**Background**
Preserved railways and private estates still run telephones that are called by sending alternating current down the line. Many posts have no mains supply, and the old ringing generators are worn out. Owners need a new hand-cranked telephone ringing generator in its own wall box, to hang beside a varnished mahogany telephone.

**Goals**
- At four crank turns a second: 15 to 25 Hz, 60 to 100 V on an open line (read on the lineman's rectifier meter), and at least 2.5 W into 1,000 ohms.
- An incoming call rings the local bell whenever nobody is cranking, with nothing for the user to set.
- At most 20 N at the handle while ringing, and at least 25 mm between handle and wall.
- A fitter opens the box without tools to grease the works and clean electrical contacts.
- Visitors are shown the inside, which should look right for about 1910.

**Constraints**
- 1,000 a year, at a works cost of no more than €240.
- At most 225 mm high, 235 mm wide and 150 mm out from the wall, including the handle's sweep. At most 4 kg.
- Fixed by four 4.5 mm wood screws. Two line and two bell connections take bare copper wire of 0.5 to 1.5 mm under M4 screws, reached without opening the box.
- The handle withstands 100 N in any direction. The box withstands 100 N pulling it open or pressing down on its front.
- Dry indoor huts, with dust but no rain.
- The maker is a joinery with a light machine shop. It has no press tools or casting dies, and assembles by hand at the bench.

# The design

**Twenty cycles from four turns**

A two-pole armature gives one cycle a turn. At four crank turns a second, a 5:1 step-up gives 20 Hz, the middle of the band. At 3:1 it would give 12 Hz, which is too slow.

The volts follow from turns and flux. I estimate 0.25 mWb through the armature. With 3,400 turns the mean voltage is 4 × 3,400 × 0.00025 × 20 = 68 V, which a rectifier meter shows as 1.11 times that, about 76 V.

**Magnets that look right and fit the limits**

Modern magnet blocks would be smaller, but they would look wrong with the cover off. I use horseshoes of hardened 100Cr6 steel, bent from 10 × 20 mm bar. If flux follows their number, two would give about 51 V and four about 101 V, so three fit the band. Bar of twice the thickness would add 0.9 kg and take the box past 4 kg.

The horseshoes sit on ground seats on two mild steel pole pieces, and clamp strips hold them. The poles form a 34.6 mm tunnel round a 34 mm core, a gap of 0.3 mm. Brass end plates space the poles, because steel plates would bridge them and divert flux from the core. The armature's end caps are stainless steel 303 for the same reason.

**The crank shaft inside the horseshoes**

Gears of module 0.6 with 90 and 18 teeth put the shafts 32.4 mm apart. A crank shaft that far above the armature would run through the magnets' upper legs. I put it in front, through the hollow of the horseshoes. Its return spring and collar also sit there. Outboard of the gear they would add 24 mm and bring the width to 237 mm.

The crank radius is 40 mm. At 60 mm the knob would sweep to 151 mm from the wall and pass only 13 mm from it.

At four turns a second the knob moves at about 1 m/s, so a newton there is a watt. The line takes 3.3 W and the winding 1.1 W (340 ohms against 1,000). With friction and iron loss I expect a mean of about 6 N.

**A switch that the hand works without knowing**

Left across the line, the winding would shunt incoming calls away from the bell. A push button would need the user's attention, so cranking itself has to do the switching.

A 3 mm cross pin in the crank shaft lies in a 90° V-notch in the gear's hub. When cranking starts, the gear lags about 20° and the pin climbs, drawing the shaft 3 mm outward. The collar then meets the hub while the pin still bears 0.9 mm inside the notch's mouth, and the pin drives the gear. On release, a spring of about 5 N pulls the pin back down.

At rest the shaft's insulating tip holds a line leaf against a bell leaf. As the shaft draws away, the line leaf springs over to a pickup leaf that bears on the winding's insulated pin. The open gap there is 1.9 mm at rest. The winding's other end goes to the frame.

**A cover that lifts clear of the contacts**

A fixed box with a front door would leave 3 mm beside the switch, with no room to clean it. The whole cover therefore pulls off forwards. It slides over two guides that carry its weight, and a hook on each side holds it. An open slot in its right wall passes the crank shaft; a filler on the panel closes that slot.

The four terminals stand in one row above the cover, 30 mm apart. A second row at that pitch would make the 200 mm board 230 mm high. Nuts and leads lie in pockets in a back board, so nothing live faces the wall.

The terminals' bare heads carry the ringing voltage, so a mahogany cap covers the row. It hangs by keyhole slots on two screws and lifts off by hand. The leads run out under its ends.

**Shapes for a joinery and a light machine shop**

The wood is mahogany: sawn, routed, glued and varnished. The panel's grain runs upright and its cleats' grain runs across, to keep it flat.

The core's process turns on cost. Laminations of 0.5 mm would mean 124 pieces a core, or 124,000 a year, without a press. I sand-cast it in ductile iron instead and accept some eddy loss at 20 Hz. The casting needs draft and round corners under the wire.

Plates, leaves, hooks and crank arm are laser-cut from stock sheet. The end plates' bearing seats and dowel holes are then finished in one set-up, which holds the air gap. Gears are hobbed from brass; shafts, caps and terminals are turned from bar. The hub's notch is case-hardened against the pin.

Oil-filled sintered bushes, dowels, standard screws, washers, clip, eyelets and screw eyes are bought.

**The crank under a 100 N hand**

The worst section of the 42CrMo4 shaft is at the cross-pin hole. With 100 N on the knob's outer end, the moment is 100 × 74.6 = 7,460 N·mm. The drilled section has a modulus of about 21 mm³, so the stress is about 350 MPa. The tempered bar yields above 650 MPa.

If the armature jams, 4 N·m reaches the gear, or 148 N at the teeth. That bends the brass pinion's teeth at about 133 MPa; half-hard C360 bar yields at 170 MPa or more.

The crank's boss reaches 8 mm over the full shaft before its M6 thread starts, so the thread's thin relief isn't left to carry the bending. Clockwise cranking tightens it.

Turned backward against a held armature, the crank would unscrew, so a hardened 2 mm pin through boss and shaft locks it. The 4 N·m puts about 500 N on the pin at each side of the shaft, or 160 MPa in shear, where a hardened dowel stands about 900 MPa. The pin's hole weakens both parts, but the moment there is only 4,920 N·mm: the shaft sees about 170 MPa and the boss under 30 MPa.

**Magnets last, then never off**

1. Glue and varnish the woodwork; fit eyelets, terminals, guides, eyes and the terminal cap's screws.
2. Wind the core and screw on its caps.
3. Dowel and screw the poles to the drive plate, slide in the armature and close with the switch plate.
4. Screw the crank to its shaft, drill and ream both for the locking pin, and unscrew it again; the two stay a pair. Fit pinion, gear and hub, then pass the shaft through hub, spring and collar. The collar's screw drops into a hole in the shaft, which sets the travel.
5. Build the switch and trim its leaves.
6. Clamp on the magnets and charge them in place.
7. Slip the slot's filler over the shaft, screw the generator to the panel, wire it, and fit the back board, crank, locking pin, cover and terminal cap.

**Check against the brief**

- Frequency: met, 20 Hz in a band of 15 to 25 Hz.
- Open-line voltage: to be tested; about 76 V expected on a rectifier meter, near the rated 78 V. The wave is peaky, and a true-rms meter may show 100 to 106 V.
- Power into 1,000 ohms: to be tested; about 3.3 W expected, and 2.8 W with weak magnet steel.
- Incoming calls: met by the switch's resting position; contact forces to be tested.
- Handle force: to be tested; the 6 N is a mean. Current peaks ask for about 53 N for milliseconds, which the armature's inertia must carry. How much still reaches the hand has to be worked out before release; above 20 N, the armature needs a flywheel.
- Hand clearance: met, 33 mm against at least 25 mm.
- Opening without tools: met, two hooks.
- Look: horseshoes, spoked gear and mahogany serve it; for the buyer to judge.
- Size: met. Height is 200 mm (limit 225), width 213 mm with the shaft drawn out (limit 235), and the sweep reaches 131 mm from the wall (limit 150).
- Mass: met, 3.22 kg of the 4 kg allowed.
- Wall screws and wires: met. The eyelets have 5 mm bores, and the M4 terminals stand outside the cover, under a cap that lifts off by hand. Their heads overlap the thread by 3.5 mm all round, enough for 1.5 mm wire.
- 100 N on the handle: to be tested in every direction. The shaft, teeth and locking pin hold by the sums above; the crank's riveted joints, the mounting and the hub bush's press fit, which alone resists an outward pull, are to be tested.
- 100 N on the cover: to be tested. One hook taking the whole pull sees about 195 MPa. Half-hard C260 sheet yields near 360 MPa, so the drawing must call for that temper, but the guides and the grip of the screw eyes and hook screws in wood need a trial.
- Cost: not costed. Priced parts and bench times for 1,000 a year have yet to show that it keeps to €240. The cast core, laser-cut sheet and bought bushes serve it.
- Dry, dusty huts: the cover keeps out dust but has no seal; to be tested.

Two shock hazards, a weak panel joint and a trade-off remain. The frame and crank arm are one pole of the line, so only the knob is insulated from the hand. That can give a shock, so a handle safe to touch is a need still missed, and the frame must come out of the circuit before release. The winding's other end then needs an insulated contact and a leaf of its own. Their place has to be worked out, as the pinion and its screw fill the armature's drive end. The model doesn't have this yet. With the cover off, the switch's bare leaves can shock visitors too; they need a clear guard, which is still to be drawn. Magnets taken off need charging again. The cleats are glued across the panel's grain, which damp will strain and may split. That joint must change: glue only the middle of each tongue, so that the panel can move.

design.py (build123d, millimetres) builds the pieces and their assembly, and ends with product, the parts list, where each made piece names the folder of its shop programs. Its other words: bodies: what moves as one, the first standing still; joins: how the copies of a body hold; joints: a tree, each at 0 in the pose drawn; after: joints that move first; holds_by: the pair that keeps a setting, or hand, or load; stops: copies that meet at the end of a range; couples: gears, screws, belts and cables; followers: pushed along until they touch; springs: their two ends; cables: drawn only; order: each copy with the way it comes from, and how far; show: about six seconds of the product at work; stands: false if it is held, hung or bolted down; mounted: what a wall, door or bench holds; comes_out: pulls right out; in_place: wound, tied or threaded where it sits; limbs: a latch, tab or flap that bends as part of its piece; yearly: how many are made in a year; spec: the ratings, loads, sizes and flows of such a product; turn: leaves its place by turning. Part 1 of 2:

FILE: design.py
"""Telephone ringing magneto in a mahogany wall box. x runs out of the wall; the crank is on +y."""
from math import acos, asin, cos, degrees, pi, radians, sin, sqrt, tan

from build123d import *


# Wall board; places on it are (across from its middle, up from its foot)
BOARD_W, BOARD_H, BOARD_R, EASE = 160, 200, 4, 1
PANEL_T, BACK_T = 13, 12
TOP_CLEAT, BOTTOM_CLEAT, TONGUE_T, TONGUE_L = 34, 26, 5, 8.5
PANEL_H = BOARD_H - TOP_CLEAT - BOTTOM_CLEAT
EYELET_D, EYELET_HOLE, EYELET_INSET = 6, 5.8, 8  # the eyelets pass 4.5 mm wall screws
CHANNEL_W, CHANNEL_H, CHANNEL_Z, GROOVE_W, GROOVE_DEPTH = 112, 32, 167, 16, 8  # room for nuts and leads
BACK_SCREWS = [(y, z) for y in (-38, 38) for z in (58, 134)]
PILOT, WOOD_CLEAR, WOOD_SINK = 2.1, 3.2, 6  # for 3 mm wood screws
M3_CLEAR, M4_CLEAR, M4_RELIEF, M6_RELIEF = 3.4, 4.5, (3.1, 1.3), (4.7, 1.3)
M3_LOCK, M4_LOCK = 0.8, 0.9  # DIN 127 spring washers, pressed flat
RUN, PLAY = 0.07, 0.05  # off a shaft that runs (pressing a bush in takes 0.025 of it), and off one that sits
TIGHT, SNUG, KNURL = 0.04, 0.02, 0.08  # interference of a bush, a pin and a knurled seat

# M4 terminals for wire to 1.5 mm, from the left: line, bell, bell return, line return
TERMINAL_PITCH, TERMINAL_Z = 30, 172.5
TERMINALS = [(k - 1.5) * TERMINAL_PITCH for k in range(4)]
TERMINAL_D, POST_H, HEAD_H, HEAD_CHAMFER, SLIT_W, SLIT_DEPTH = 11, 4, 4, 0.3, 1, 1.5
SHANK_D, SHANK_L, STUD_L, SCREW_L, POST_TAP = 7, 11, 9, 7, 8.5
M4_PITCH, UNSCREWED = 0.7, (532, 200, 565, 50)
WASHER_T, NUT_T, THIN_NUT_T, TAG_T, TAG_L = 1, 3.2, 2, 0.4, 12

# Cover; it pulls off straight, and a second hook holds its right side
COVER_W, COVER_H, COVER_Z, WALL_W, FRONT_T, FRONT_R = 142, 136, 87, 88, 6, 2
WALL_T, REBATE, RIM_LEAD, SLOT_W, COVER_PLAY = 9, 5, 3, 18, 0.5
MORTISE, MORTISE_W = 6, WALL_T + 0.2  # the slot's filler stands in the panel
GUIDE, GUIDE_LEAD, GUIDE_SCREW_PITCH = 15, 1.5, 70  # square strips that carry the cover
GUIDE_L, GUIDE_Y = COVER_H - 2 * (WALL_T + COVER_PLAY), COVER_W / 2 - WALL_T - COVER_PLAY
GUIDE_SCREWS = [(s * (GUIDE_Y - GUIDE / 2), COVER_Z + k * GUIDE_SCREW_PITCH / 2) for s in (-1, 1) for k in (-1, 1)]
HOOK_X, HOOK_Z, HOOK_T, HOOK_BOSS, HOOK_SHANK = 26, 86, 1.2, 9.5, 3.5
BOW_X, BOW_RISE, BOW_IN, BOW_OUT = 15.5, 1, 2, 5
BILL_X, BILL_L, BILL_R, BILL_LAND = 19.5, 8, 0.6, 0.5  # a straight inner flank draws the cover nearly 3 mm home
PIVOT_D, PIVOT_H, PIVOT_BORE, HOOK_PILOT = 8, 3, 2.6, 1.8  # the screw seats on the pivot, so the hook can't undo it
HOOK_HOLE, HOOK_PLAY, WAVE_T, WAVE_ROOM = 4.2, 0.2, 0.5, 0.7
HOOK_Y = COVER_W / 2 + PIVOT_H + WAVE_ROOM + HOOK_T / 2
EYE_X, EYE_Z, EYE_R, EYE_WIRE, EYE_PILOT = 6.5, 87.5, 3.5, 2, 1.4  # set by half turns, so that the hook's taper draws the cover home
EYE_Y = COVER_W / 2 + COVER_PLAY + EYE_R + EYE_WIRE / 2

# Terminal cap; it hangs by keyhole slots on two screws between the terminals, and lifts off
LID_W, LID_H, LID_T, LID_Z, LID_OFF = 116, 38, 16, COVER_Z + COVER_H / 2 + 2, 50
ROOM_W, ROOM_H, ROOM_T, LEAD_ROOM = 105, 23.5, 11, 5  # too shallow for a finger from below
HANGER_D, HANGER_L, HANGER_RISE, HANGER_PILOT = 4, 16, 5, 2.8  # the heads stand 5 mm off the board
HANGER_Y, HANGER_Z = TERMINAL_PITCH, 185
KEYHOLE_NECK, KEYHOLE_HEAD, KEYHOLE_LIP, KEYHOLE_T = 4.8, 9.5, 4.5, 4

# Field: three magnets, charged in place, on two pole pieces; about 0.25 mWb through the core
POLE_W, POLE_T, POLE_L, POLE_GAP = 50, 12, 76, 20
ARMATURE_X, AXIS_Z, POLE_OUT = POLE_W / 2, 69, POLE_GAP / 2 + POLE_T
PAD_W, PAD_H, PAD_LEAD = 18, 2.5, 2  # only the legs' ends lie on the poles, so 160 mm of each magnet drives the flux
PAD_Z = POLE_OUT + PAD_H
POLE_MID, END_SCREW_X, CLAMP_X, MOUNT_Y, POLE_TAP = POLE_OUT - POLE_T / 2, 18, -17, 21, 10  # M4 holes
END_SCREWS = [(a * END_SCREW_X, b * POLE_MID) for a in (-1, 1) for b in (1, -1)]
DOWEL_D, DOWEL_L, DOWEL_X, DOWEL_Z, DOWEL_SLOT = 3, 8, 11.5, 18, 3.5  # each plate places each pole by a hole and a slot
DOWEL_HOLES, DOWEL_SLOTS = ([(x, -DOWEL_Z), (x, DOWEL_Z)] for x in (DOWEL_X, -DOWEL_X))
FRAME_TAG_X, FRAME_TAG_Z = ARMATURE_X - END_SCREW_X, AXIS_Z + POLE_MID
MOUNT_SCREWS = [(y, AXIS_Z + s * POLE_MID) for y in (-MOUNT_Y, MOUNT_Y) for s in (-1, 1)]
LEAD_Z, LEAD_HOLE_D = 132, 6
LEAD_HOLES = [(-MOUNT_Y, LEAD_Z), (MOUNT_Y, LEAD_Z)]
MAGNET_T, MAGNET_W, MAGNET_PITCH, MAGNET_LEG, MAGNET_X = 10, 20, 25, 50, 51
MAGNET_SEAT, MAGNET_PLAY, STRIP_W, STRIP_T = 0.4, 0.2, 14, 2  # ground seats, whose play the clamps close
MAGNET_R = PAD_Z + MAGNET_PLAY / 2 - MAGNET_SEAT + MAGNET_T / 2
PLATE_T, PLATE_R, CORNER_R, NOSE_L, NOSE_W = 3, 4, 2, 15, 20
PLATE_Y = POLE_L / 2 + PLATE_T
SHAFT_D, BUSH_D, HUB_BUSH_D, BUSH_L, HUB_BUSH_L, FLANGE = 8, 12, 18, 4, 8, 2  # oil-filled flanged bushes to ISO 2795

# Armature: at four turns of the crank a second, 3400 turns give about 78 V by the meter at 20 Hz, and about 3.3 W into 1000 ohms
CORE_D, CORE_L, AIR_GAP = 34, 62, 0.3
WINDOW_W, WEB_T, WEB_L, WEB_R, DRAFT, LINER_T, BUILD = 18, 8, 38, 2, 2, 0.3, 9.5
REGISTER_D, REGISTER_L, CAP_T, CAP_SCREW_R, M3_TAP = 31, 1.5, 3, 12.5, 7
THRUST_D, END_FLOAT = 12, 0.2  # float at each end
SOLDER_D, SOLDER_X = 2, 11  # a copper rivet in the stainless drive cap takes the winding's end
THRUST_L = (POLE_L - CORE_L) / 2 - FLANGE - CAP_T - END_FLOAT
PIN_D, PIN_HEAD_D, PIN_BUSH_D, PIN_BUSH_RIM, PIN_HEAD, PIN_TAIL, PIN_ROUND = 2.5, 4, 5, 7, 1, 1.5, 0.8

# Gears, 5 : 1
MODULE, GEAR_TEETH, PINION_TEETH, BACKLASH, PRESSURE_ANGLE = 0.6, 90, 18, 0.06, 20
CENTRES = MODULE * (GEAR_TEETH + PINION_TEETH) / 2
CRANK_X = ARMATURE_X + CENTRES
GEAR_Y, GEAR_W, PINION_W, PINION_BORE, FLAT = 46, 6, 7, 6, 2.4
PINION_Y = GEAR_Y + (GEAR_W - PINION_W) / 2
SPOKES, SPOKE_W, NAVE_R, RIM_R, SPOKE_FILLET = 4, 5, 13, 22, 3

# Crank shaft: when it is turned, its cross pin climbs the hub's V-notch, which draws it off the switch
HUB_Y, HUB_FLOAT, JOURNAL_D, SEAT_D, BOSS_D, BOSS_L = 29.5, 0.1, 14, 16, 18, 5.5
NOTCH, NOTCH_R = 5, 0.75  # case-hardened, with a round root
JOURNAL_L, HUB_L = PLATE_Y + FLANGE + HUB_FLOAT - HUB_Y, GEAR_Y + GEAR_W + BOSS_L - HUB_Y
CLIP_D, CLIP_T, CLIP_GROOVE = 10, 1.2, 1.3  # DIN 6799 clip
CLIP_Y = PLATE_Y - HUB_BUSH_L - HUB_FLOAT - CLIP_T
CROSS_D, CROSS_L, TRAVEL, LAG = 3, 20, 3, 20  # the shaft slides TRAVEL in LAG degrees
CROSS_Y = HUB_Y + HUB_L - NOTCH + CROSS_D / sqrt(2)
SPRING_D, SPRING_WIRE, SPRING_COILS, SPRING_L, SPRING_FREE = 13, 0.8, 7, 16, 32  # 5.3 N at rest, 6.2 N drawn
COLLAR_D, COLLAR_L, COLLAR_NOSE_D = 17, 8, 10.5  # the collar sets the travel
SET_SCREW_L, DOG_D, DOG_L, DOG_FLOOR = 8, 2.5, 2, 2.2  # the dog of its ISO 4028 screw stands in a hole in the shaft
COLLAR_Y = HUB_Y - SPRING_L - COLLAR_L
SHAFT_END, TIP_D, TIP_HEAD_D, TIP_DEPTH, TIP_ROUND = 43, 4, 5, 6, 2
SLEEVE_D, SLEEVE_BORE, SLEEVE_RIM, SLEEVE_RIM_T = 11, 9.4, 16, 2
CRANK_Y, CRANK_R, CRANK_T, CRANK_BOSS, CRANK_END = 98, 40, 5, 18, 15
SOCKET_D, SOCKET_L, SOCKET_DEPTH, CRANK_THREAD_L, M6_TAP = 14, 22, 8, 9, 11
SHOULDER_Y = CRANK_Y - SOCKET_L + SOCKET_DEPTH
LOCK_D, LOCK_L, LOCK_Y = 2, 12, SHOULDER_Y - SOCKET_DEPTH / 2  # keeps the crank from unscrewing
SPIGOT_D, SPIGOT_FLATS, SPIGOT_HEAD = 10, 8, (12, 1.5)  # riveting swells the boss's two flats tight into the arm
KNOB_D, KNOB_NECK, KNOB_END, KNOB_L, KNOB_FLOAT = 18, 11, 14, 26, 0.2
WELL_D, WELL_DEPTH = 10.5, 6  # the spindle's head lies sunk in the knob, away from the hand
SPINDLE_D, SPINDLE_HEAD, RIVET_D, RIVET_HEAD = 7, (10, 2), 5, (7.5, 2)

# Switch stack, outward from the plate: pickup leaf, line leaf, bell leaf. At rest the shaft's tip holds the line leaf
# on the bell leaf; while the crank turns, the line leaf springs over to the pickup leaf, which bears on the winding's pin
STACK_RISE, STACK_W, TUBE_D, TUBE_BORE, TUBE_HOLE = 44, 12, 5, 3.2, 5.2
BASE_T, INSULATOR_T, STACK_PLATE_T = 3, 2, 2  # base and insulators are faced to size, as they set the gaps
BACKSTOP_REACH, BACKSTOP_R = 26, 4  # the base runs down behind the pickup leaf's contact finger
LEAF_T, LEAF_W, KNEE, KNEE_R, LEAF_TIP = 0.5, 6, 8, 4, 3
CONTACT_REACH, CONTACT_D, CONTACT_H, TAB_W, TAB_RISE, TAB_HOLE = 28, 1.5, 0.9, 5, 10, 1.6
STACK_Z, PUSH_REACH = AXIS_Z + STACK_RISE, STACK_RISE - KNEE
PICKUP_Y = PLATE_Y + BASE_T
LINE_Y = PICKUP_Y + LEAF_T + 2 * INSULATOR_T
BELL_Y = LINE_Y + LEAF_T + INSULATOR_T
STACK_Y = BELL_Y + LEAF_T + INSULATOR_T
LINE_TAB, BELL_TAB = -CENTRES, -CENTRES / 2
PICKUP_LEAN, LINE_LEAN = 0.3, 0.6  # degrees toward the plate, at rest
BELL_LEAN = degrees(asin((INSULATOR_T - 2 * CONTACT_H) / CONTACT_REACH)) + LINE_LEAN
THROW = degrees(asin((2 * INSULATOR_T - 2 * CONTACT_H) / CONTACT_REACH)) - LINE_LEAN
PICKUP_SET, LINE_SET, BELL_SET = 4, 5.5, 2  # degrees bent further than they sit, for 0.9, 0.6 and 0.4 N
STUB_END = PICKUP_Y - round(PUSH_REACH * tan(radians(PICKUP_LEAN)), 1) - 2 * PIN_HEAD
TIP_END = LINE_Y - round(PUSH_REACH * tan(radians(LINE_LEAN)), 1)

UP = (Align.CENTER, Align.CENTER, Align.MIN)
DOWN = (Align.CENTER, Align.CENTER, Align.MAX)
RISING = (Align.CENTER, Align.MIN)


def stepped(*steps, start=0, bore=0):
    """A round body: steps of (diameter, length) along +z."""
    with BuildPart() as body:
        for d, length in steps:
            with BuildSketch(Plane.XY.offset(start)):
                Circle(d / 2)
            extrude(amount=length)
            start += length
        if bore:
            Hole(bore / 2)
    return body.part


def rim(part, end=-1):
    """The outer edges of a part's top face, or with end=0 of its bottom face."""
    return part.faces().sort_by(Axis.Z)[end].outer_wire().edges()


# ---- Woodwork

def make_panel():
    with BuildPart() as p:
        with BuildSketch():
            Rectangle(BOARD_W, PANEL_H, align=RISING)
        extrude(amount=-PANEL_T)
        fillet(rim(p).filter_by(Axis.Y), EASE)
        with Locations((0, 0, -PANEL_T / 2), (0, PANEL_H, -PANEL_T / 2)):
            Box(BOARD_W, 2 * TONGUE_L, TONGUE_T, mode=Mode.SUBTRACT)
        for d, places in ((PILOT, BACK_SCREWS + GUIDE_SCREWS), (M4_CLEAR, MOUNT_SCREWS), (LEAD_HOLE_D, LEAD_HOLES),
                          (EYE_PILOT, [(-EYE_Y, EYE_Z), (EYE_Y, EYE_Z)])):
            with Locations((0, -BOTTOM_CLEAT)), Locations(*places):
                Hole(d / 2)
        with BuildSketch(), Locations((GUIDE_Y + WALL_T / 2, AXIS_Z - BOTTOM_CLEAT)):
            SlotCenterToCenter(SLOT_W, MORTISE_W, rotation=90)
        extrude(amount=-MORTISE, mode=Mode.SUBTRACT)
    return p.part


def cleat(height):
    with BuildPart() as p:
        with BuildSketch() as face:
            Rectangle(BOARD_W, height, align=RISING)
            fillet(face.vertices().group_by(Axis.Y)[-1], BOARD_R)
        extrude(amount=-PANEL_T)
        fillet(rim(p).sort_by(Axis.Y)[1:], EASE)
        with Locations((0, -TONGUE_L / 2, -PANEL_T / 2)):
            Box(BOARD_W, TONGUE_L, TONGUE_T)
        with Locations((0, height - EYELET_INSET)), GridLocations(BOARD_W - 2 * EYELET_INSET, 0, 2, 1):
            Hole(EYELET_HOLE / 2)
    return p.part


def make_bottom_cleat():
    return cleat(BOTTOM_CLEAT)


def make_top_cleat():
    with BuildPart() as p:
        add(cleat(TOP_CLEAT))
        with Locations(*[(y, TERMINAL_Z - BOTTOM_CLEAT - PANEL_H) for y in TERMINALS]):
            Hole(SHANK_D / 2)
        with Locations((0, HANGER_Z - BOTTOM_CLEAT - PANEL_H)), GridLocations(2 * HANGER_Y, 0, 2, 1):
            Hole(HANGER_PILOT / 2)
    return p.part


def make_back_board():
    with BuildPart() as p:
        with BuildSketch():
            RectangleRounded(BOARD_W, BOARD_H, BOARD_R, align=RISING)
        extrude(amount=-BACK_T)
        fillet(rim(p, 0), EASE)
        with BuildSketch():
            with Locations((0, CHANNEL_Z)):
                RectangleRounded(CHANNEL_W, CHANNEL_H, GROOVE_W / 2)
            for y, z in MOUNT_SCREWS[::2]:
                with Locations((y, (z + CHANNEL_Z) / 2)):
                    SlotCenterToCenter(CHANNEL_Z - z, GROOVE_W, rotation=90)
        extrude(amount=-GROOVE_DEPTH, mode=Mode.SUBTRACT)
        with Locations((0, BOARD_H / 2)), GridLocations(BOARD_W - 2 * EYELET_INSET, BOARD_H - 2 * EYELET_INSET, 2, 2):
            Hole(EYELET_D / 2)
        with Locations(Pos(0, 0, -BACK_T) * Rot(0, 180, 0)), Locations(*BACK_SCREWS):
            CounterSinkHole(WOOD_CLEAR / 2, WOOD_SINK / 2, counter_sink_angle=90)
    return p.part


def side_wall():
    with BuildPart() as p:
        with BuildSketch():
            Rectangle(WALL_W, COVER_H, align=(Align.MIN, Align.CENTER))
        extrude(amount=-WALL_T)
        chamfer(rim(p, 0).sort_by(Axis.X)[0], RIM_LEAD)
        with Locations((WALL_W / 2, 0, -WALL_T)), GridLocations(0, COVER_H - WALL_T, 1, 2):
            Box(WALL_W, WALL_T, REBATE, align=UP, mode=Mode.SUBTRACT)
    return p.part


def make_left_wall():
    with BuildPart() as p:
        add(side_wall())
        with Locations((HOOK_X, HOOK_Z - COVER_Z)):
            Hole(HOOK_PILOT / 2)
    return p.part


def make_right_wall():
    with BuildPart() as p:
        add(side_wall())
        with Locations((HOOK_X, COVER_Z - HOOK_Z)):  # second hook
            Hole(HOOK_PILOT / 2)
        with BuildSketch(), Locations((0, COVER_Z - AXIS_Z)):  # lets the cover pass the crank shaft
            SlotCenterToCenter(2 * CRANK_X, SLOT_W)
        extrude(amount=-WALL_T, mode=Mode.SUBTRACT)
    return p.part


def make_end_wall():
    with BuildPart() as p:
        Box(WALL_W, COVER_W - 2 * (WALL_T - REBATE), WALL_T)
    return p.part


def make_cover_front():
    with BuildPart() as p:
        with BuildSketch():
            RectangleRounded(COVER_W, COVER_H, FRONT_R)
        extrude(amount=FRONT_T)
        fillet(rim(p), EASE)
    return p.part


def make_guide():
    with BuildPart() as p:
        Box(GUIDE_L, GUIDE, GUIDE, align=DOWN)
        chamfer(rim(p), GUIDE_LEAD)
        with GridLocations(GUIDE_SCREW_PITCH, 0, 2, 1):
            CounterSinkHole(WOOD_CLEAR / 2, WOOD_SINK / 2, counter_sink_angle=90)
        with Locations(Plane.XZ), Locations((AXIS_Z - COVER_Z, -GUIDE / 2)):  # either guide can take the filler's screw
            Hole(PILOT / 2)
    return p.part


def make_slot_filler():
    with BuildPart() as p:
        with BuildSketch():
            SlotCenterToCenter(2 * CRANK_X, SLOT_W - 2 * COVER_PLAY)
            split(bisect_by=Plane.YZ.offset(COVER_PLAY - MORTISE))
        extrude(amount=-WALL_T)
        with Locations((CRANK_X, 0)):
            Hole(SLEEVE_D / 2)
        with Locations((GUIDE / 2, 0)):
            CounterSinkHole(WOOD_CLEAR / 2, WOOD_SINK / 2, counter_sink_angle=90)
    return p.part


def make_terminal_cap():
    middle = HANGER_Z - LID_Z - (KEYHOLE_NECK - HANGER_D) / 2 - KEYHOLE_HEAD / 2  # the slots' ends rest on the screws
    with BuildPart() as p:
        with BuildSketch():
            RectangleRounded(LID_W, LID_H, FRONT_R, align=RISING)
        extrude(amount=LID_T)
        fillet(rim(p), EASE)
        with BuildSketch():
            Rectangle(ROOM_W, ROOM_H, align=RISING)
            Rectangle(LID_W, LEAD_ROOM, align=RISING)  # the leads run out under the ends
        extrude(amount=ROOM_T, mode=Mode.SUBTRACT)
        for start, depth, width in ((0, KEYHOLE_LIP, KEYHOLE_NECK), (KEYHOLE_LIP, KEYHOLE_T, KEYHOLE_HEAD)):
            with BuildSketch(Plane.XY.offset(start)), Locations((-HANGER_Y, middle), (HANGER_Y, middle)):
                SlotCenterToCenter(KEYHOLE_HEAD, width, rotation=90)
            extrude(amount=depth, mode=Mode.SUBTRACT)
    return p.part


# ---- Fittings

def make_terminal_post():
    with BuildPart() as p:
        add(stepped((4, STUD_L), (SHANK_D + KNURL, SHANK_L), (TERMINAL_D, POST_H), start=-SHANK_L - STUD_L))
        chamfer(rim(p), HEAD_CHAMFER)
        with Locations((0, 0, POST_H)):
            Hole(4 / 2, POST_TAP)
    return p.part


def make_terminal_screw():
    with BuildPart() as p:
        add(stepped((4, SCREW_L - M4_RELIEF[1]), M4_RELIEF, (TERMINAL_D, HEAD_H), start=-SCREW_L))
        chamfer(rim(p), HEAD_CHAMFER)
        with Locations((0, 0, HEAD_H)):
            Box(TERMINAL_D, SLIT_W, SLIT_DEPTH, align=DOWN, mode=Mode.SUBTRACT)
    return p.part


def make_hook():
    inner, outer, neck = -BOW_X - BOW_IN, -BOW_X - BOW_OUT, -BOW_X + BOW_IN
    point, taper = (-BILL_X, BOW_RISE - BILL_L + BILL_R), BOW_RISE - BILL_L * 0.6
    with BuildPart() as p:
        with BuildSketch():
            with BuildLine():
                CenterArc((-BOW_X, BOW_RISE), BOW_OUT, 0, 180)
                Line((outer, BOW_RISE), (outer, taper))
                tip = CenterArc(point, BILL_R, 200, 145)
                TangentArc((outer, taper), tip @ 0, tangent=(0, -1))
                Polyline(tip @ 1, (inner, -BILL_LAND), (inner, BOW_RISE))
                CenterArc((-BOW_X, BOW_RISE), BOW_IN, 0, 180)
                Line((neck, BOW_RISE), (BOW_OUT - BOW_X, BOW_RISE))
            make_face()
            Rectangle(-neck, HOOK_SHANK, align=(Align.MAX, Align.CENTER))
            Circle(HOOK_BOSS / 2)
            Circle(HOOK_HOLE / 2, mode=Mode.SUBTRACT)
        extrude(amount=HOOK_T / 2, both=True)
    return p.part


def make_hook_pivot():
    return stepped((PIVOT_D, PIVOT_H), (HOOK_HOLE - HOOK_PLAY, WAVE_ROOM + HOOK_T), bore=PIVOT_BORE)


def make_crank_sleeve():
    with BuildPart() as p:
        add(stepped((SLEEVE_D + KNURL, WALL_T), (SLEEVE_RIM, SLEEVE_RIM_T), start=-WALL_T, bore=SLEEVE_BORE))
        fillet(rim(p), EASE)
    return p.part

# ---- Field and frame

def make_magnet():
    with BuildPart() as p:
        with BuildLine():
            Line((-MAGNET_LEG, -MAGNET_R), (0, -MAGNET_R))
            CenterArc((0, 0), MAGNET_R, -90, 180)
            Line((0, MAGNET_R), (-MAGNET_LEG, MAGNET_R))
        with BuildSketch(Plane.YZ.offset(-MAGNET_LEG)), Locations((-MAGNET_R, 0)):
            Rectangle(MAGNET_T, MAGNET_W)
        sweep()
        with Locations((PAD_W / 2 - MAGNET_LEG, 0)):
            Box(PAD_W, 2 * PAD_Z + MAGNET_PLAY, MAGNET_W, mode=Mode.SUBTRACT)
    return p.part


def make_pole_piece():
    """Its origin lies on the armature's axis, which runs along y."""
    with BuildPart() as p:
        with BuildSketch(Plane.XZ) as section:
            with Locations((0, POLE_MID)):
                Rectangle(POLE_W, POLE_T)
            with Locations(((PAD_W - POLE_W) / 2, POLE_OUT)):
                Rectangle(PAD_W, PAD_H, align=RISING)
            chamfer(section.vertices().group_by(Axis.Y)[-1].sort_by(Axis.X)[-1], PAD_LEAD)
            Circle(CORE_D / 2 + AIR_GAP, mode=Mode.SUBTRACT)
        extrude(amount=POLE_L / 2, both=True)
        for s in (-1, 1):
            with Locations(Pos(0, s * POLE_L / 2, POLE_MID) * Rot(-90 * s, 0, 0)), GridLocations(2 * END_SCREW_X, 0, 2, 1):
                Hole(4 / 2, POLE_TAP)
            with Locations(Pos(0, s * POLE_L / 2, DOWEL_Z) * Rot(-90 * s, 0, 0)), GridLocations(2 * DOWEL_X, 0, 2, 1):
                Hole((DOWEL_D - SNUG) / 2, DOWEL_L - PLATE_T + 0.5)
        with Locations(Pos(-POLE_W / 2, 0, POLE_MID) * Rot(0, -90, 0)), GridLocations(0, 2 * MOUNT_Y, 1, 2):
            Hole(4 / 2, POLE_TAP)
        with Locations((CLAMP_X, 0, PAD_Z)), GridLocations(0, MAGNET_PITCH, 1, 2):
            Hole(4 / 2, POLE_TAP)
    return p.part


def make_clamp_strip():
    with BuildPart() as p:
        with BuildSketch():
            RectangleRounded(STRIP_W, 2 * MAGNET_PITCH + MAGNET_W, CORNER_R)
        extrude(amount=STRIP_T)
        with GridLocations(0, MAGNET_PITCH, 1, 2):
            Hole(M4_CLEAR / 2)
    return p.part

def end_plate(crank_seat, *top):
    """Its origin lies on the armature's axis; top: the corners between its nose and its back edge."""
    back, nose = 1 - POLE_W / 2, CENTRES + NOSE_L
    with BuildPart() as p:
        with BuildSketch() as outline:
            Polygon((back, POLE_OUT), (back, -POLE_OUT), (POLE_W / 2, -POLE_OUT), (nose, -NOSE_W / 2), (nose, NOSE_W / 2), *top, align=None)
            fillet(outline.vertices(), PLATE_R)
        extrude(amount=PLATE_T)
        Hole(BUSH_D / 2)
        with Locations((CENTRES, 0)):
            Hole(crank_seat / 2)
        with Locations(*END_SCREWS):
            Hole(M4_CLEAR / 2)
        with Locations(*DOWEL_HOLES):
            Hole((DOWEL_D + SNUG) / 2)
        with BuildSketch(), Locations(*DOWEL_SLOTS):
            SlotOverall(DOWEL_SLOT, DOWEL_D + PLAY)
        extrude(amount=PLATE_T, mode=Mode.SUBTRACT)
    return p.part


def make_drive_plate():
    return end_plate(HUB_BUSH_D, (POLE_W / 2, POLE_OUT))


def make_switch_plate():
    top = STACK_RISE + STACK_W / 2
    with BuildPart() as p:
        add(end_plate(BUSH_D, (CENTRES + STACK_W / 2, top), (-STACK_W / 2, top)))
        with Locations((0, STACK_RISE), (CENTRES, STACK_RISE)):
            Hole(3 / 2)
    return p.part


# ---- Armature

def core_window():
    """The room for the wire, all round the web; its sides have draft from the parting at x = 0."""
    flare = WINDOW_W / 2 + CORE_D * tan(radians(DRAFT))
    with BuildPart() as p:
        with BuildSketch():
            Polygon((0, WINDOW_W / 2), (0, -WINDOW_W / 2), (CORE_D, -flare), (CORE_D, flare), align=None)
        extrude(amount=CORE_L, both=True)
        mirror(about=Plane.YZ)
        with BuildSketch(Plane.ZX):
            SlotOverall(WEB_L, WEB_T)
        extrude(amount=flare, both=True, mode=Mode.SUBTRACT)
        fillet(p.edges(Select.NEW), WEB_R)
    return p.part


def make_core():
    register = (REGISTER_D - PLAY, REGISTER_L + 0.5)
    with BuildPart() as p:
        add(stepped(register, (CORE_D, CORE_L - 2 * register[1]), register, start=-CORE_L / 2))
        add(core_window(), mode=Mode.SUBTRACT)
        with Locations(Pos(0, 0, CORE_L / 2), Rot(180, 0, 0) * Pos(0, 0, CORE_L / 2)), GridLocations(0, 2 * CAP_SCREW_R, 1, 2):
            Hole(3 / 2, M3_TAP)
    return p.part


def coil(inset):
    with BuildPart() as p:
        with BuildSketch(Plane.ZX):
            SlotOverall(WEB_L + 2 * BUILD, WEB_T + 2 * BUILD)
        extrude(amount=WINDOW_W / 2 - inset, both=True)
        with BuildSketch(Plane.ZX):
            SlotOverall(WEB_L + 2 * inset, WEB_T + 2 * inset)
        extrude(amount=WINDOW_W, both=True, mode=Mode.SUBTRACT)
        fillet(p.edges(Select.NEW), WEB_R - inset)
    return p.part


def make_winding():
    return coil(LINER_T)


def make_liner():
    with BuildPart() as p:
        add(coil(0))
        add(make_winding(), mode=Mode.SUBTRACT)
    return p.part


def cap(journal_end, *seat):
    """Its origin lies on the core's end face, and its rim fits over the core's register."""
    journal = (SHAFT_D - RUN, journal_end - CORE_L / 2 - CAP_T - THRUST_L)
    with BuildPart() as p:
        add(stepped((CORE_D, REGISTER_L + CAP_T), (THRUST_D, THRUST_L), journal, *seat, start=-REGISTER_L))
        Cylinder(REGISTER_D / 2, REGISTER_L, align=DOWN, mode=Mode.SUBTRACT)
        with GridLocations(0, 2 * CAP_SCREW_R, 1, 2):
            Hole(M3_CLEAR / 2)
    return p.part


def make_drive_cap():
    shoulder, seat_l = PINION_Y - CORE_L / 2, PINION_W - 0.2
    with BuildPart() as p:
        add(cap(PINION_Y, (PINION_BORE - PLAY, seat_l)))
        with Locations((FLAT - PLAY / 2, 0, shoulder)):
            Box(PINION_BORE, PINION_BORE, seat_l, align=(Align.MIN, Align.CENTER, Align.MIN), mode=Mode.SUBTRACT)
        with Locations((0, 0, shoulder + seat_l)):
            Hole(3 / 2, M3_TAP)
        with Locations((SOLDER_X, 0)):
            Hole(SOLDER_D / 2)
    return p.part


def make_contact_cap():
    with BuildPart() as p:
        add(cap(STUB_END))
        Hole(PIN_BUSH_D / 2)
    return p.part


def make_pin_bush():
    return stepped((PIN_BUSH_D - PLAY, STUB_END - CORE_L / 2), (PIN_BUSH_RIM, PIN_HEAD), bore=PIN_D)


def make_contact_pin():
    with BuildPart() as p:
        add(stepped((PIN_D + SNUG, PIN_TAIL + STUB_END - CORE_L / 2 + PIN_HEAD), (PIN_HEAD_D, PIN_HEAD), start=-PIN_TAIL))
        fillet(rim(p), PIN_ROUND)
    return p.part


# ---- Drive

def toothed(teeth):
    """The outline of an involute wheel, with a tooth on +x."""
    pitch, pressure = MODULE * teeth / 2, radians(PRESSURE_ANGLE)
    base, root, tip = pitch * cos(pressure), pitch - 1.25 * MODULE, pitch + MODULE

    def flank(r, side):
        roll = acos(min(base / r, 1))
        angle = (pi * MODULE / 2 - BACKLASH) / (2 * pitch) + tan(pressure) - pressure - tan(roll) + roll
        return r * cos(angle), side * r * sin(angle)

    foot = max(base, root)
    with BuildSketch() as tooth:
        with BuildLine():
            for side in (-1, 1):
                ThreePointArc(flank(foot, side), flank(pitch, side), flank(tip, side))
            ThreePointArc(flank(tip, -1), (tip, 0), flank(tip, 1))
            Polyline(flank(foot, 1), flank(root - MODULE, 1), flank(root - MODULE, -1), flank(foot, -1))
        make_face()
    with BuildSketch() as wheel:
        Circle(root)
        with PolarLocations(0, teeth):
            add(tooth.sketch)
    return wheel.sketch


def make_pinion():
    with BuildSketch() as bore:
        Circle(PINION_BORE / 2)
        split(bisect_by=Plane.YZ.offset(FLAT), keep=Keep.BOTTOM)
    with BuildPart() as p:
        with BuildSketch():
            add(toothed(PINION_TEETH))
            add(bore.sketch, mode=Mode.SUBTRACT)
        extrude(amount=PINION_W)
        Cone(PINION_BORE / 2 + 0.2, PINION_BORE / 2 - 0.8, 1, align=UP, mode=Mode.SUBTRACT)
    return p.part


def make_gear():
    with BuildPart() as p:
        extrude(toothed(GEAR_TEETH), GEAR_W)
        Hole(SEAT_D / 2)
        with BuildSketch() as windows:
            Circle(RIM_R)
            Circle(NAVE_R, mode=Mode.SUBTRACT)
            with PolarLocations(NAVE_R, SPOKES):
                Rectangle(RIM_R, SPOKE_W, mode=Mode.SUBTRACT)
            fillet(windows.vertices(), SPOKE_FILLET)
        extrude(amount=GEAR_W, mode=Mode.SUBTRACT)
    return p.part


def make_hub():
    with BuildPart() as p:
        add(stepped((JOURNAL_D - RUN, JOURNAL_L), (SEAT_D + KNURL, HUB_L - JOURNAL_L - BOSS_L), (BOSS_D, BOSS_L), bore=SHAFT_D))
        add(stepped((SEAT_D, CLIP_GROOVE), start=CLIP_Y - HUB_Y, bore=CLIP_D), mode=Mode.SUBTRACT)
        with BuildSketch(Plane.YZ):
            Polygon((0, HUB_L - NOTCH), (NOTCH, HUB_L), (-NOTCH, HUB_L), align=None)
            with Locations((0, HUB_L - NOTCH + NOTCH_R)):
                Circle(NOTCH_R)
        extrude(amount=BOSS_D, both=True, mode=Mode.SUBTRACT)
    return p.part


def make_crank_shaft():
    with BuildPart() as p:
        add(stepped((SHAFT_D - RUN, SHAFT_END + SHOULDER_Y), M6_RELIEF, (6, CRANK_THREAD_L - M6_RELIEF[1]), start=-SHAFT_END))
        with Locations(Pos(DOG_FLOOR, 0, COLLAR_Y + COLLAR_L / 2) * Rot(0, 90, 0)):
            Cylinder((DOG_D + PLAY) / 2, SHAFT_D, align=UP, mode=Mode.SUBTRACT)
        with Locations(Pos(0, 0, -SHAFT_END) * Rot(180, 0, 0)):
            Hole(TIP_D / 2, TIP_DEPTH)
        with Locations(Pos(0, 0, CROSS_Y) * Rot(0, 90, 0)):
            Hole((CROSS_D - SNUG) / 2)
        with Locations(Pos(0, 0, LOCK_Y) * Rot(0, 90, 0)):
            Hole((LOCK_D - SNUG) / 2)
    return p.part


def make_shaft_tip():
    with BuildPart() as p:
        add(stepped((TIP_D - PLAY, TIP_DEPTH - 1), (TIP_HEAD_D, TIP_END - SHAFT_END), start=1 - TIP_DEPTH))
        fillet(rim(p), TIP_ROUND)
    return p.part


def make_collar():
    with BuildPart() as p:
        add(stepped((COLLAR_D, COLLAR_L), (COLLAR_NOSE_D, SPRING_L - TRAVEL), bore=SHAFT_D))
        with Locations(Pos(0, 0, COLLAR_L / 2) * Rot(0, 90, 0)):
            Cylinder(4 / 2, COLLAR_D, align=UP, mode=Mode.SUBTRACT)
    return p.part


def make_return_spring():
    return stepped((SPRING_D, SPRING_L), bore=SPRING_D - 2 * SPRING_WIRE)  # the room that the coils take


def crank_eye(play=0):
    with BuildSketch() as eye:
        Circle((SPIGOT_D - play) / 2)
        Rectangle(SPIGOT_FLATS - play, SPIGOT_D, mode=Mode.INTERSECT)
    return eye.sketch


def make_crank_boss(spigot_l=CRANK_T, play=0):
    """As riveted; with play, the blank, whose longer spigot has no head yet."""
    with BuildPart() as p:
        Cylinder(SOCKET_D / 2, SOCKET_L, align=DOWN)
        extrude(crank_eye(play), spigot_l)
        if not play:
            add(stepped(SPIGOT_HEAD, start=CRANK_T))
        with Locations(Pos(0, 0, -SOCKET_L) * Rot(180, 0, 0)):
            CounterBoreHole(6 / 2, SHAFT_D / 2, SOCKET_DEPTH, SOCKET_DEPTH + M6_TAP)
        with Locations(Pos(0, 0, LOCK_Y - CRANK_Y) * Rot(0, 90, 0)):
            Hole((LOCK_D - SNUG) / 2)
    return p.part


def make_crank():
    slant = degrees(asin((CRANK_BOSS - CRANK_END) / 2 / CRANK_R))
    with BuildPart() as p:
        with BuildSketch():
            with BuildLine():
                boss = CenterArc((0, 0), CRANK_BOSS / 2, 180 - slant, 180 + 2 * slant)
                end = CenterArc((0, CRANK_R), CRANK_END / 2, slant, 180 - 2 * slant)
                Line(boss @ 1, end @ 0)
                Line(end @ 1, boss @ 0)
            make_face()
            add(crank_eye(), mode=Mode.SUBTRACT)
        extrude(amount=CRANK_T)
        with Locations((0, CRANK_R)):
            Hole(RIVET_D / 2)
    return p.part


def make_knob_spindle(tail=RIVET_HEAD):
    with BuildPart() as p:
        add(stepped(tail, (RIVET_D - PLAY, CRANK_T), (SPINDLE_D - 0.2, KNOB_L - WELL_DEPTH + 2 * KNOB_FLOAT), SPINDLE_HEAD, start=-tail[1]))
        fillet(rim(p), EASE)
    return p.part


def make_knob():
    with BuildPart() as p:
        with BuildSketch(Plane.XZ):
            with BuildLine():
                foot = Polyline((KNOB_END / 2, KNOB_L), (0, KNOB_L), (0, 0), (KNOB_NECK / 2, 0), (KNOB_NECK / 2, KNOB_L * 0.15))
                neck = TangentArc(foot @ 1, (KNOB_D / 2 - 1, KNOB_L * 0.6), tangent=(0, 1))
                TangentArc(neck @ 1, foot @ 0, tangent=neck % 1)
            make_face()
        revolve(axis=Axis.Z)
        with Locations((0, 0, KNOB_L)):
            CounterBoreHole(SPINDLE_D / 2, WELL_D / 2, WELL_DEPTH)
    return p.part


# ---- Switch; origins lie on the stack screw above the crank shaft

def stack_bar(thickness, hole):
    with BuildPart() as p:
        with BuildSketch(), Locations((-CENTRES / 2, 0)):
            RectangleRounded(CENTRES + STACK_W, STACK_W, CORNER_R)
        extrude(amount=thickness)
        with Locations((0, 0), (-CENTRES, 0)):
            Hole(hole / 2)
    return p.part


def make_stack_base():
    half, foot = STACK_W / 2, -KNEE - BACKSTOP_REACH
    with BuildPart() as p:
        with BuildSketch() as outline:
            Polygon((half, half), (-CENTRES - half, half), (-CENTRES - half, -half), (-half, -half), (-half, foot), (half, foot), align=None)
            fillet(outline.vertices(), BACKSTOP_R)
        extrude(amount=BASE_T)
        with Locations((0, 0), (-CENTRES, 0)):
            Hole(TUBE_HOLE / 2)
    return p.part


def make_insulator():
    return stack_bar(INSULATOR_T, TUBE_HOLE)


def make_stack_plate():
    return stack_bar(STACK_PLATE_T, M3_CLEAR)


def make_stack_tube():
    return stepped((TUBE_D, STACK_Y - PLATE_Y - 0.5), bore=TUBE_BORE)


def on_finger(angle, reach):
    """A place in the middle of a finger that is bent toward the plate."""
    return Pos(0, -KNEE, LEAF_T / 2) * Rot(angle, 0, 0) * Pos(0, -reach, 0)


def leaf(*fingers, tab=None):
    """fingers: (x, angle, reach of its working point); the first carries the contact."""
    with BuildPart() as p:
        add(stack_bar(LEAF_T, TUBE_HOLE))
        for x, angle, reach in fingers:
            root, knee = (x, -STACK_W / 2, LEAF_T / 2), (x, -KNEE, LEAF_T / 2)
            end = on_finger(angle, reach + LEAF_TIP).position + (x, 0, 0)
            with BuildLine():
                FilletPolyline(root, knee, end, radius=KNEE_R + LEAF_T / 2) if angle else Line(root, end)
            with BuildSketch(Plane(root, x_dir=(1, 0, 0), z_dir=(0, -1, 0))):
                Rectangle(LEAF_W, LEAF_T)
            sweep()
        with Locations(on_finger(fingers[0][1], CONTACT_REACH)):
            Hole(CONTACT_D / 2)
        if tab is not None:
            with BuildSketch(), Locations((tab, TAB_RISE)):
                Circle(TAB_W / 2)
                Rectangle(TAB_W, TAB_RISE - STACK_W / 2, align=(Align.CENTER, Align.MAX))
                Circle(TAB_HOLE / 2, mode=Mode.SUBTRACT)
            extrude(amount=LEAF_T)
    return p.part


def make_pickup_leaf(angle=PICKUP_LEAN):
    """Only the finger on the winding's pin is bent; the contact finger lies flat on the stack's base."""
    return leaf((0, 0, CONTACT_REACH), (-CENTRES, angle, PUSH_REACH))


def make_line_leaf(angle=LINE_LEAN):
    return leaf((0, angle, PUSH_REACH), tab=LINE_TAB)


def make_bell_leaf(angle=BELL_LEAN):
    return leaf((0, angle, CONTACT_REACH), tab=BELL_TAB)


# ---- Bought parts; driver recesses and the washers' spring are left off

def make_pan_screw(d, length):
    head = {3: (5.6, 2.4), 4: (8, 3.1)}[d]
    with BuildPart() as p:
        add(stepped((d, length), head, start=-length))
        fillet(rim(p), head[1] / 2)
    return p.part


def make_wood_screw(length):
    with BuildPart() as p:
        with BuildSketch(Plane.XZ):
            Polygon((0, 0), (0, -length), (0.1, -length), (1.5, 3.6 - length), (1.5, -1.5), (3, 0), align=None)
        revolve(axis=Axis.Z)
    return p.part


def make_hook_screw():
    with BuildPart() as p:
        with BuildSketch(Plane.XZ):
            with BuildLine():
                shank = Polyline((0, 1.7), (0, -12), (0.1, -12), (1.25, -10), (1.25, 0), (2.5, 0))
                TangentArc(shank @ 0, shank @ 1, tangent=(1, 0))
            make_face()
        revolve(axis=Axis.Z)
        with Locations((0, 0, 1.7)):
            Box(6, 0.7, 1, align=DOWN, mode=Mode.SUBTRACT)
    return p.part


def make_screw_eye():
    with BuildPart() as p:
        with Locations((0, 0, EYE_X)):
            Torus(EYE_R, EYE_WIRE / 2, rotation=(90, 0, 0))
        add(stepped((2, 10), (EYE_WIRE - 0.1, EYE_X - EYE_R), start=-10))
    return p.part


def make_eyelet():
    with BuildPart() as p:
        add(stepped((EYELET_D, 12), (8, 0.5), start=-12, bore=5))
        fillet(p.edges().group_by(Axis.Z)[-1], 0.45)
    return p.part


def make_washer(bore, outside, thickness):
    return stepped((outside, thickness), bore=bore)


def make_dowel(d, length):
    return stepped((d, length))


def make_bush():
    return stepped((BUSH_D + 2 * FLANGE, FLANGE), (BUSH_D + TIGHT, BUSH_L), start=-FLANGE, bore=SHAFT_D)


def make_hub_bush():
    return stepped((HUB_BUSH_D + 2 * FLANGE, FLANGE), (HUB_BUSH_D + TIGHT, HUB_BUSH_L), start=-FLANGE, bore=JOURNAL_D)


def make_set_screw():
    return stepped((DOG_D, DOG_L), (4, SET_SCREW_L - DOG_L), start=-SET_SCREW_L)


def make_nut(height):
    with BuildPart() as p:
        with BuildSketch():
            RegularPolygon(7 / 2, 6, major_radius=False)
        extrude(amount=height)
        Hole(4 / 2)
    return p.part


def make_solder_tag():
    with BuildPart() as p:
        with BuildSketch():
            Circle(4)
            Rectangle(4, TAG_L, align=(Align.CENTER, Align.MAX))
        extrude(amount=TAG_T)
        Hole(4.3 / 2)
    return p.part


def make_clip():
    with BuildPart() as p:
        add(stepped((20, CLIP_T), bore=CLIP_D))
        Box(10, 8.5, CLIP_T, align=(Align.MIN, Align.CENTER, Align.MIN), mode=Mode.SUBTRACT)
    return p.part


def make_rivet(d, grip):
    head_r, head_h = 1.75 * d / 2, 0.6 * d
    with BuildPart() as p:
        with BuildSketch(Plane.XZ):
            with BuildLine():
                shank = Polyline((head_r, 0), (d / 2, 0), (d / 2, -grip), (head_r, -grip))
                axis = Line((0, head_h), (0, -grip - head_h))
                for end in (0, 1):
                    TangentArc(axis @ end, shank @ end, tangent=(1, 0))
            make_face()
        revolve(axis=Axis.Z)
    return p.part


# ---- Assembly

LEFT, RIGHT = SIDES = (-1, 1)


def front(y, z, x=0):
    """A place whose z points out of the wall."""
    return Pos(x, y, z) * Location(Plane.YZ)


def behind(y, z, gap=0):
    """A place behind the panel whose z points to the wall."""
    return front(y, z, -PANEL_T - gap) * Rot(0, 180, 0)


def side(s, x, out, z=AXIS_Z):
    """A place so far out to the left or right of the middle, whose z points that way."""
    return Pos(x, s * out, z) * Rot(-90 * s, 0, 0)


def on_pole(s, x=0, y=0, out=0):
    """A place on the upper (1) or lower (-1) pole, from the armature's middle."""
    return Pos(ARMATURE_X, 0, AXIS_Z) * Rot(90 - 90 * s, 0, 0) * Pos(x, y, out)

if __name__ == "__main__":
    short_screw, long_screw, m4x10, m4x20 = make_wood_screw(20), make_wood_screw(25), make_pan_screw(4, 10), make_pan_screw(4, 20)
    washer, tag, bush, dowel = make_washer(4.3, 12, WASHER_T), make_solder_tag(), make_bush(), make_dowel(DOWEL_D, DOWEL_L)
    shafts, strip_z = (ARMATURE_X, CRANK_X), MAGNET_R + MAGNET_T / 2
    contacts = ((PICKUP_Y, 0), (LINE_Y, LINE_LEAN), (BELL_Y, BELL_LEAN))
    contact = Pos(0, 0, LEAF_T / 2) * make_rivet(CONTACT_D, LEAF_T)
    # seats of the screws that a spring washer locks
    plate_seats = [side(s, ARMATURE_X + x, PLATE_Y, AXIS_Z + z) for s in SIDES for x, z in END_SCREWS]
    plate_seats[0] *= Pos(0, 0, TAG_T)
    mount_seats = [behind(y, z, WASHER_T) for y, z in MOUNT_SCREWS]
    cap_seats = [side(s, ARMATURE_X, CORE_L / 2 + CAP_T, AXIS_Z + k * CAP_SCREW_R) for s in SIDES for k in SIDES]
    pinion_seat = side(RIGHT, ARMATURE_X, PINION_Y + PINION_W + 0.5)
    stack_seats = [side(LEFT, x, STACK_Y + STACK_PLATE_T, STACK_Z) for x in shafts]
    on_m3, on_m4 = Pos(0, 0, M3_LOCK), Pos(0, 0, M4_LOCK)
    assembly = Compound(children=[
        front(0, BOTTOM_CLEAT) * make_panel(),  # Panel
        front(0, BOTTOM_CLEAT + PANEL_H) * make_top_cleat(),  # Top cleat
        front(0, BOTTOM_CLEAT) * Rot(0, 0, 180) * make_bottom_cleat(),  # Bottom cleat
        front(0, 0, -PANEL_T) * make_back_board(),  # Back board
        *[behind(y, z, BACK_T) * short_screw for y, z in BACK_SCREWS],  # Wood screw
        *[front(s * (BOARD_W / 2 - EYELET_INSET), z) * make_eyelet() for z in (EYELET_INSET, BOARD_H - EYELET_INSET) for s in SIDES],  # Eyelet
        *[front(y, TERMINAL_Z) * make_terminal_post() for y in TERMINALS],  # Terminal post

        *[front(y, TERMINAL_Z, POST_H + M4_PITCH * a / 360) * Rot(0, 0, a) * make_terminal_screw() for y, a in zip(TERMINALS, UNSCREWED)],  # Terminal screw
        *[front(s * HANGER_Y, HANGER_Z, HANGER_RISE) * make_pan_screw(HANGER_D, HANGER_L) for s in SIDES],  # Hanger screw
        front(0, LID_Z, COVER_PLAY / 2) * make_terminal_cap(),  # Terminal cap
        *[behind(y, TERMINAL_Z) * washer for y in TERMINALS],  # Washer
        *[behind(y, TERMINAL_Z, WASHER_T) * make_nut(NUT_T) for y in TERMINALS],  # Nut
        *[behind(y, TERMINAL_Z, WASHER_T + NUT_T) * tag for y in TERMINALS],  # Solder tag
        *[behind(y, TERMINAL_Z, WASHER_T + NUT_T + TAG_T) * make_nut(THIN_NUT_T) for y in TERMINALS],  # Lock nut
        *[front(s * EYE_Y, EYE_Z) * make_screw_eye() for s in SIDES],  # Screw eye
        *[front(s * (GUIDE_Y - GUIDE / 2), COVER_Z, GUIDE) * Rot(0, 0, 90) * make_guide() for s in SIDES],  # Guide
        *[front(y, z, GUIDE) * long_screw for y, z in GUIDE_SCREWS],  # Guide screw
        side(RIGHT, 0, GUIDE_Y + WALL_T) * make_slot_filler(),  # Slot filler
        side(RIGHT, GUIDE / 2, GUIDE_Y + WALL_T) * short_screw,  # Wood screw
        side(RIGHT, CRANK_X, GUIDE_Y + WALL_T) * make_crank_sleeve(),  # Crank sleeve

        side(LEFT, 0, COVER_W / 2, COVER_Z) * make_left_wall(),  # Left wall
        side(RIGHT, 0, COVER_W / 2, COVER_Z) * make_right_wall(),  # Right wall
        *[Pos(WALL_W / 2, 0, COVER_Z + s * (COVER_H - WALL_T) / 2) * make_end_wall() for s in SIDES],  # End wall
        front(0, COVER_Z, WALL_W) * make_cover_front(),  # Cover front
        *[side(s, HOOK_X, COVER_W / 2, HOOK_Z) * make_hook_pivot() for s in SIDES],  # Hook pivot
        *[side(s, HOOK_X, HOOK_Y - HOOK_T / 2 - WAVE_T, HOOK_Z) * make_washer(4.3, 8, WAVE_T) for s in SIDES],  # Wave washer
        *[Pos(HOOK_X, s * HOOK_Y, HOOK_Z) * Rot(90, 0, 0) * make_hook() for s in SIDES],  # Hook
        *[side(s, HOOK_X, HOOK_Y + HOOK_T / 2, HOOK_Z) * make_hook_screw() for s in SIDES],  # Hook screw

        *[on_pole(s) * make_pole_piece() for s in SIDES],  # Pole piece
        *[side(RIGHT, MAGNET_X, k * MAGNET_PITCH) * make_magnet() for k in (-1, 0, 1)],  # Magnet
        *[on_pole(s, CLAMP_X, 0, strip_z) * make_clamp_strip() for s in SIDES],  # Clamp strip
        *[on_pole(s, CLAMP_X, k * MAGNET_PITCH / 2, strip_z + STRIP_T) * m4x20 for s in SIDES for k in SIDES],  # Clamp screw
        *[behind(y, z) * washer for y, z in MOUNT_SCREWS],  # Washer
        *[seat * on_m4 * m4x20 for seat in mount_seats],  # Mounting screw
        *[side(s, ARMATURE_X + x, PLATE_Y - DOWEL_L, AXIS_Z + z) * dowel for s in SIDES for x, z in DOWEL_HOLES + DOWEL_SLOTS],  # Dowel
        side(RIGHT, ARMATURE_X, POLE_L / 2) * make_drive_plate(),  # Drive plate
        side(LEFT, ARMATURE_X, POLE_L / 2) * make_switch_plate(),  # Switch plate
        side(LEFT, FRAME_TAG_X, PLATE_Y, FRAME_TAG_Z) * Rot(0, 0, 180) * tag,  # Solder tag
        *[seat * on_m4 * m4x10 for seat in plate_seats],  # Plate screw
        *[seat * make_washer(4.1, 7.6, M4_LOCK) for seat in plate_seats + mount_seats],  # Spring washer M4
        *[side(LEFT, x, POLE_L / 2) * bush for x in shafts],  # Bush
        side(RIGHT, ARMATURE_X, POLE_L / 2) * bush,  # Bush
        side(RIGHT, CRANK_X, PLATE_Y) * Rot(180, 0, 0) * make_hub_bush(),  # Hub bush

        side(RIGHT, ARMATURE_X, 0) * make_core(),  # Core
        side(RIGHT, ARMATURE_X, 0) * make_liner(),  # Liner
        side(RIGHT, ARMATURE_X, 0) * make_winding(),  # Winding
        side(RIGHT, ARMATURE_X, CORE_L / 2) * make_drive_cap(),  # Drive cap
        side(LEFT, ARMATURE_X, CORE_L / 2) * make_contact_cap(),  # Contact cap
        *[seat * on_m3 * make_pan_screw(3, 8) for seat in cap_seats],  # Cap screw
        side(RIGHT, ARMATURE_X + SOLDER_X, CORE_L / 2 + CAP_T) * make_rivet(SOLDER_D, CAP_T),  # Solder rivet
        side(LEFT, ARMATURE_X, CORE_L / 2) * make_pin_bush(),  # Pin bush
        side(LEFT, ARMATURE_X, CORE_L / 2) * make_contact_pin(),  # Contact pin
        side(RIGHT, ARMATURE_X, PINION_Y) * make_pinion(),  # Pinion
        side(RIGHT, ARMATURE_X, PINION_Y + PINION_W) * make_washer(3.2, 7, 0.5),  # Pinion washer
        pinion_seat * on_m3 * make_pan_screw(3, 6),  # Pinion screw

        side(RIGHT, CRANK_X, GEAR_Y) * Rot(0, 0, 180 / GEAR_TEETH) * make_gear(),  # Gear
        side(RIGHT, CRANK_X, HUB_Y) * make_hub(),  # Hub
        side(RIGHT, CRANK_X, CLIP_Y) * Rot(0, 0, 180) * make_clip(),  # Clip
        side(RIGHT, CRANK_X, 0) * make_crank_shaft(),  # Crank shaft
        front(CROSS_Y, AXIS_Z, CRANK_X - CROSS_L / 2) * make_dowel(CROSS_D, CROSS_L),  # Cross pin
        side(LEFT, CRANK_X, SHAFT_END) * make_shaft_tip(),  # Shaft tip
        side(RIGHT, CRANK_X, COLLAR_Y) * make_collar(),  # Collar
        front(COLLAR_Y + COLLAR_L / 2, AXIS_Z, CRANK_X + DOG_FLOOR + SET_SCREW_L) * make_set_screw(),  # Set screw
        side(RIGHT, CRANK_X, HUB_Y - SPRING_L) * make_return_spring(),  # Return spring
        side(RIGHT, CRANK_X, CRANK_Y) * make_crank(),  # Crank
        side(RIGHT, CRANK_X, CRANK_Y) * make_crank_boss(),  # Crank boss
        front(LOCK_Y, AXIS_Z, CRANK_X - LOCK_L / 2) * make_dowel(LOCK_D, LOCK_L),  # Lock pin
        side(RIGHT, CRANK_X, CRANK_Y, AXIS_Z - CRANK_R) * make_knob_spindle(),  # Knob spindle
        side(RIGHT, CRANK_X, CRANK_Y + CRANK_T + KNOB_FLOAT, AXIS_Z - CRANK_R) * make_knob(),  # Knob

        side(LEFT, CRANK_X, PLATE_Y, STACK_Z) * make_stack_base(),  # Stack base
        *[side(LEFT, CRANK_X, y - INSULATOR_T, STACK_Z) * make_insulator() for y in (LINE_Y - INSULATOR_T, LINE_Y, BELL_Y, STACK_Y)],  # Insulator
        side(LEFT, CRANK_X, PICKUP_Y, STACK_Z) * make_pickup_leaf(),  # Pickup leaf
        side(LEFT, CRANK_X, LINE_Y, STACK_Z) * make_line_leaf(),  # Line leaf
        side(LEFT, CRANK_X, BELL_Y, STACK_Z) * make_bell_leaf(),  # Bell leaf
        *[side(LEFT, CRANK_X, y, STACK_Z) * on_finger(a, CONTACT_REACH) * contact for y, a in contacts],  # Contact
        side(LEFT, CRANK_X, STACK_Y, STACK_Z) * make_stack_plate(),  # Stack plate
        *[side(LEFT, x, PLATE_Y, STACK_Z) * make_stack_tube() for x in shafts],  # Stack tube
        *[seat * on_m3 * make_pan_screw(3, 20) for seat in stack_seats],  # Stack screw
        *[seat * make_washer(3.1, 6.2, M3_LOCK) for seat in (*cap_seats, pinion_seat, *stack_seats)],  # Spring washer M3
    ])


def made(material, finish, *names, **more):
    return {name: {"folder": name.lower().replace(" ", "_"), "material": material, "finish": finish, **more} for name in names}


def thread(male, d, pitch, z0, z1):
    return {"male": male, "d": d, "pitch": pitch, "from": [0, 0, z0], "to": [0, 0, z1]}


def copies(name, first, last):
    return [f"{name}-{k}" for k in range(first, last + 1)]


def put(way, travel, *names):
    return {"put": list(names), "from": way, "travel": travel}
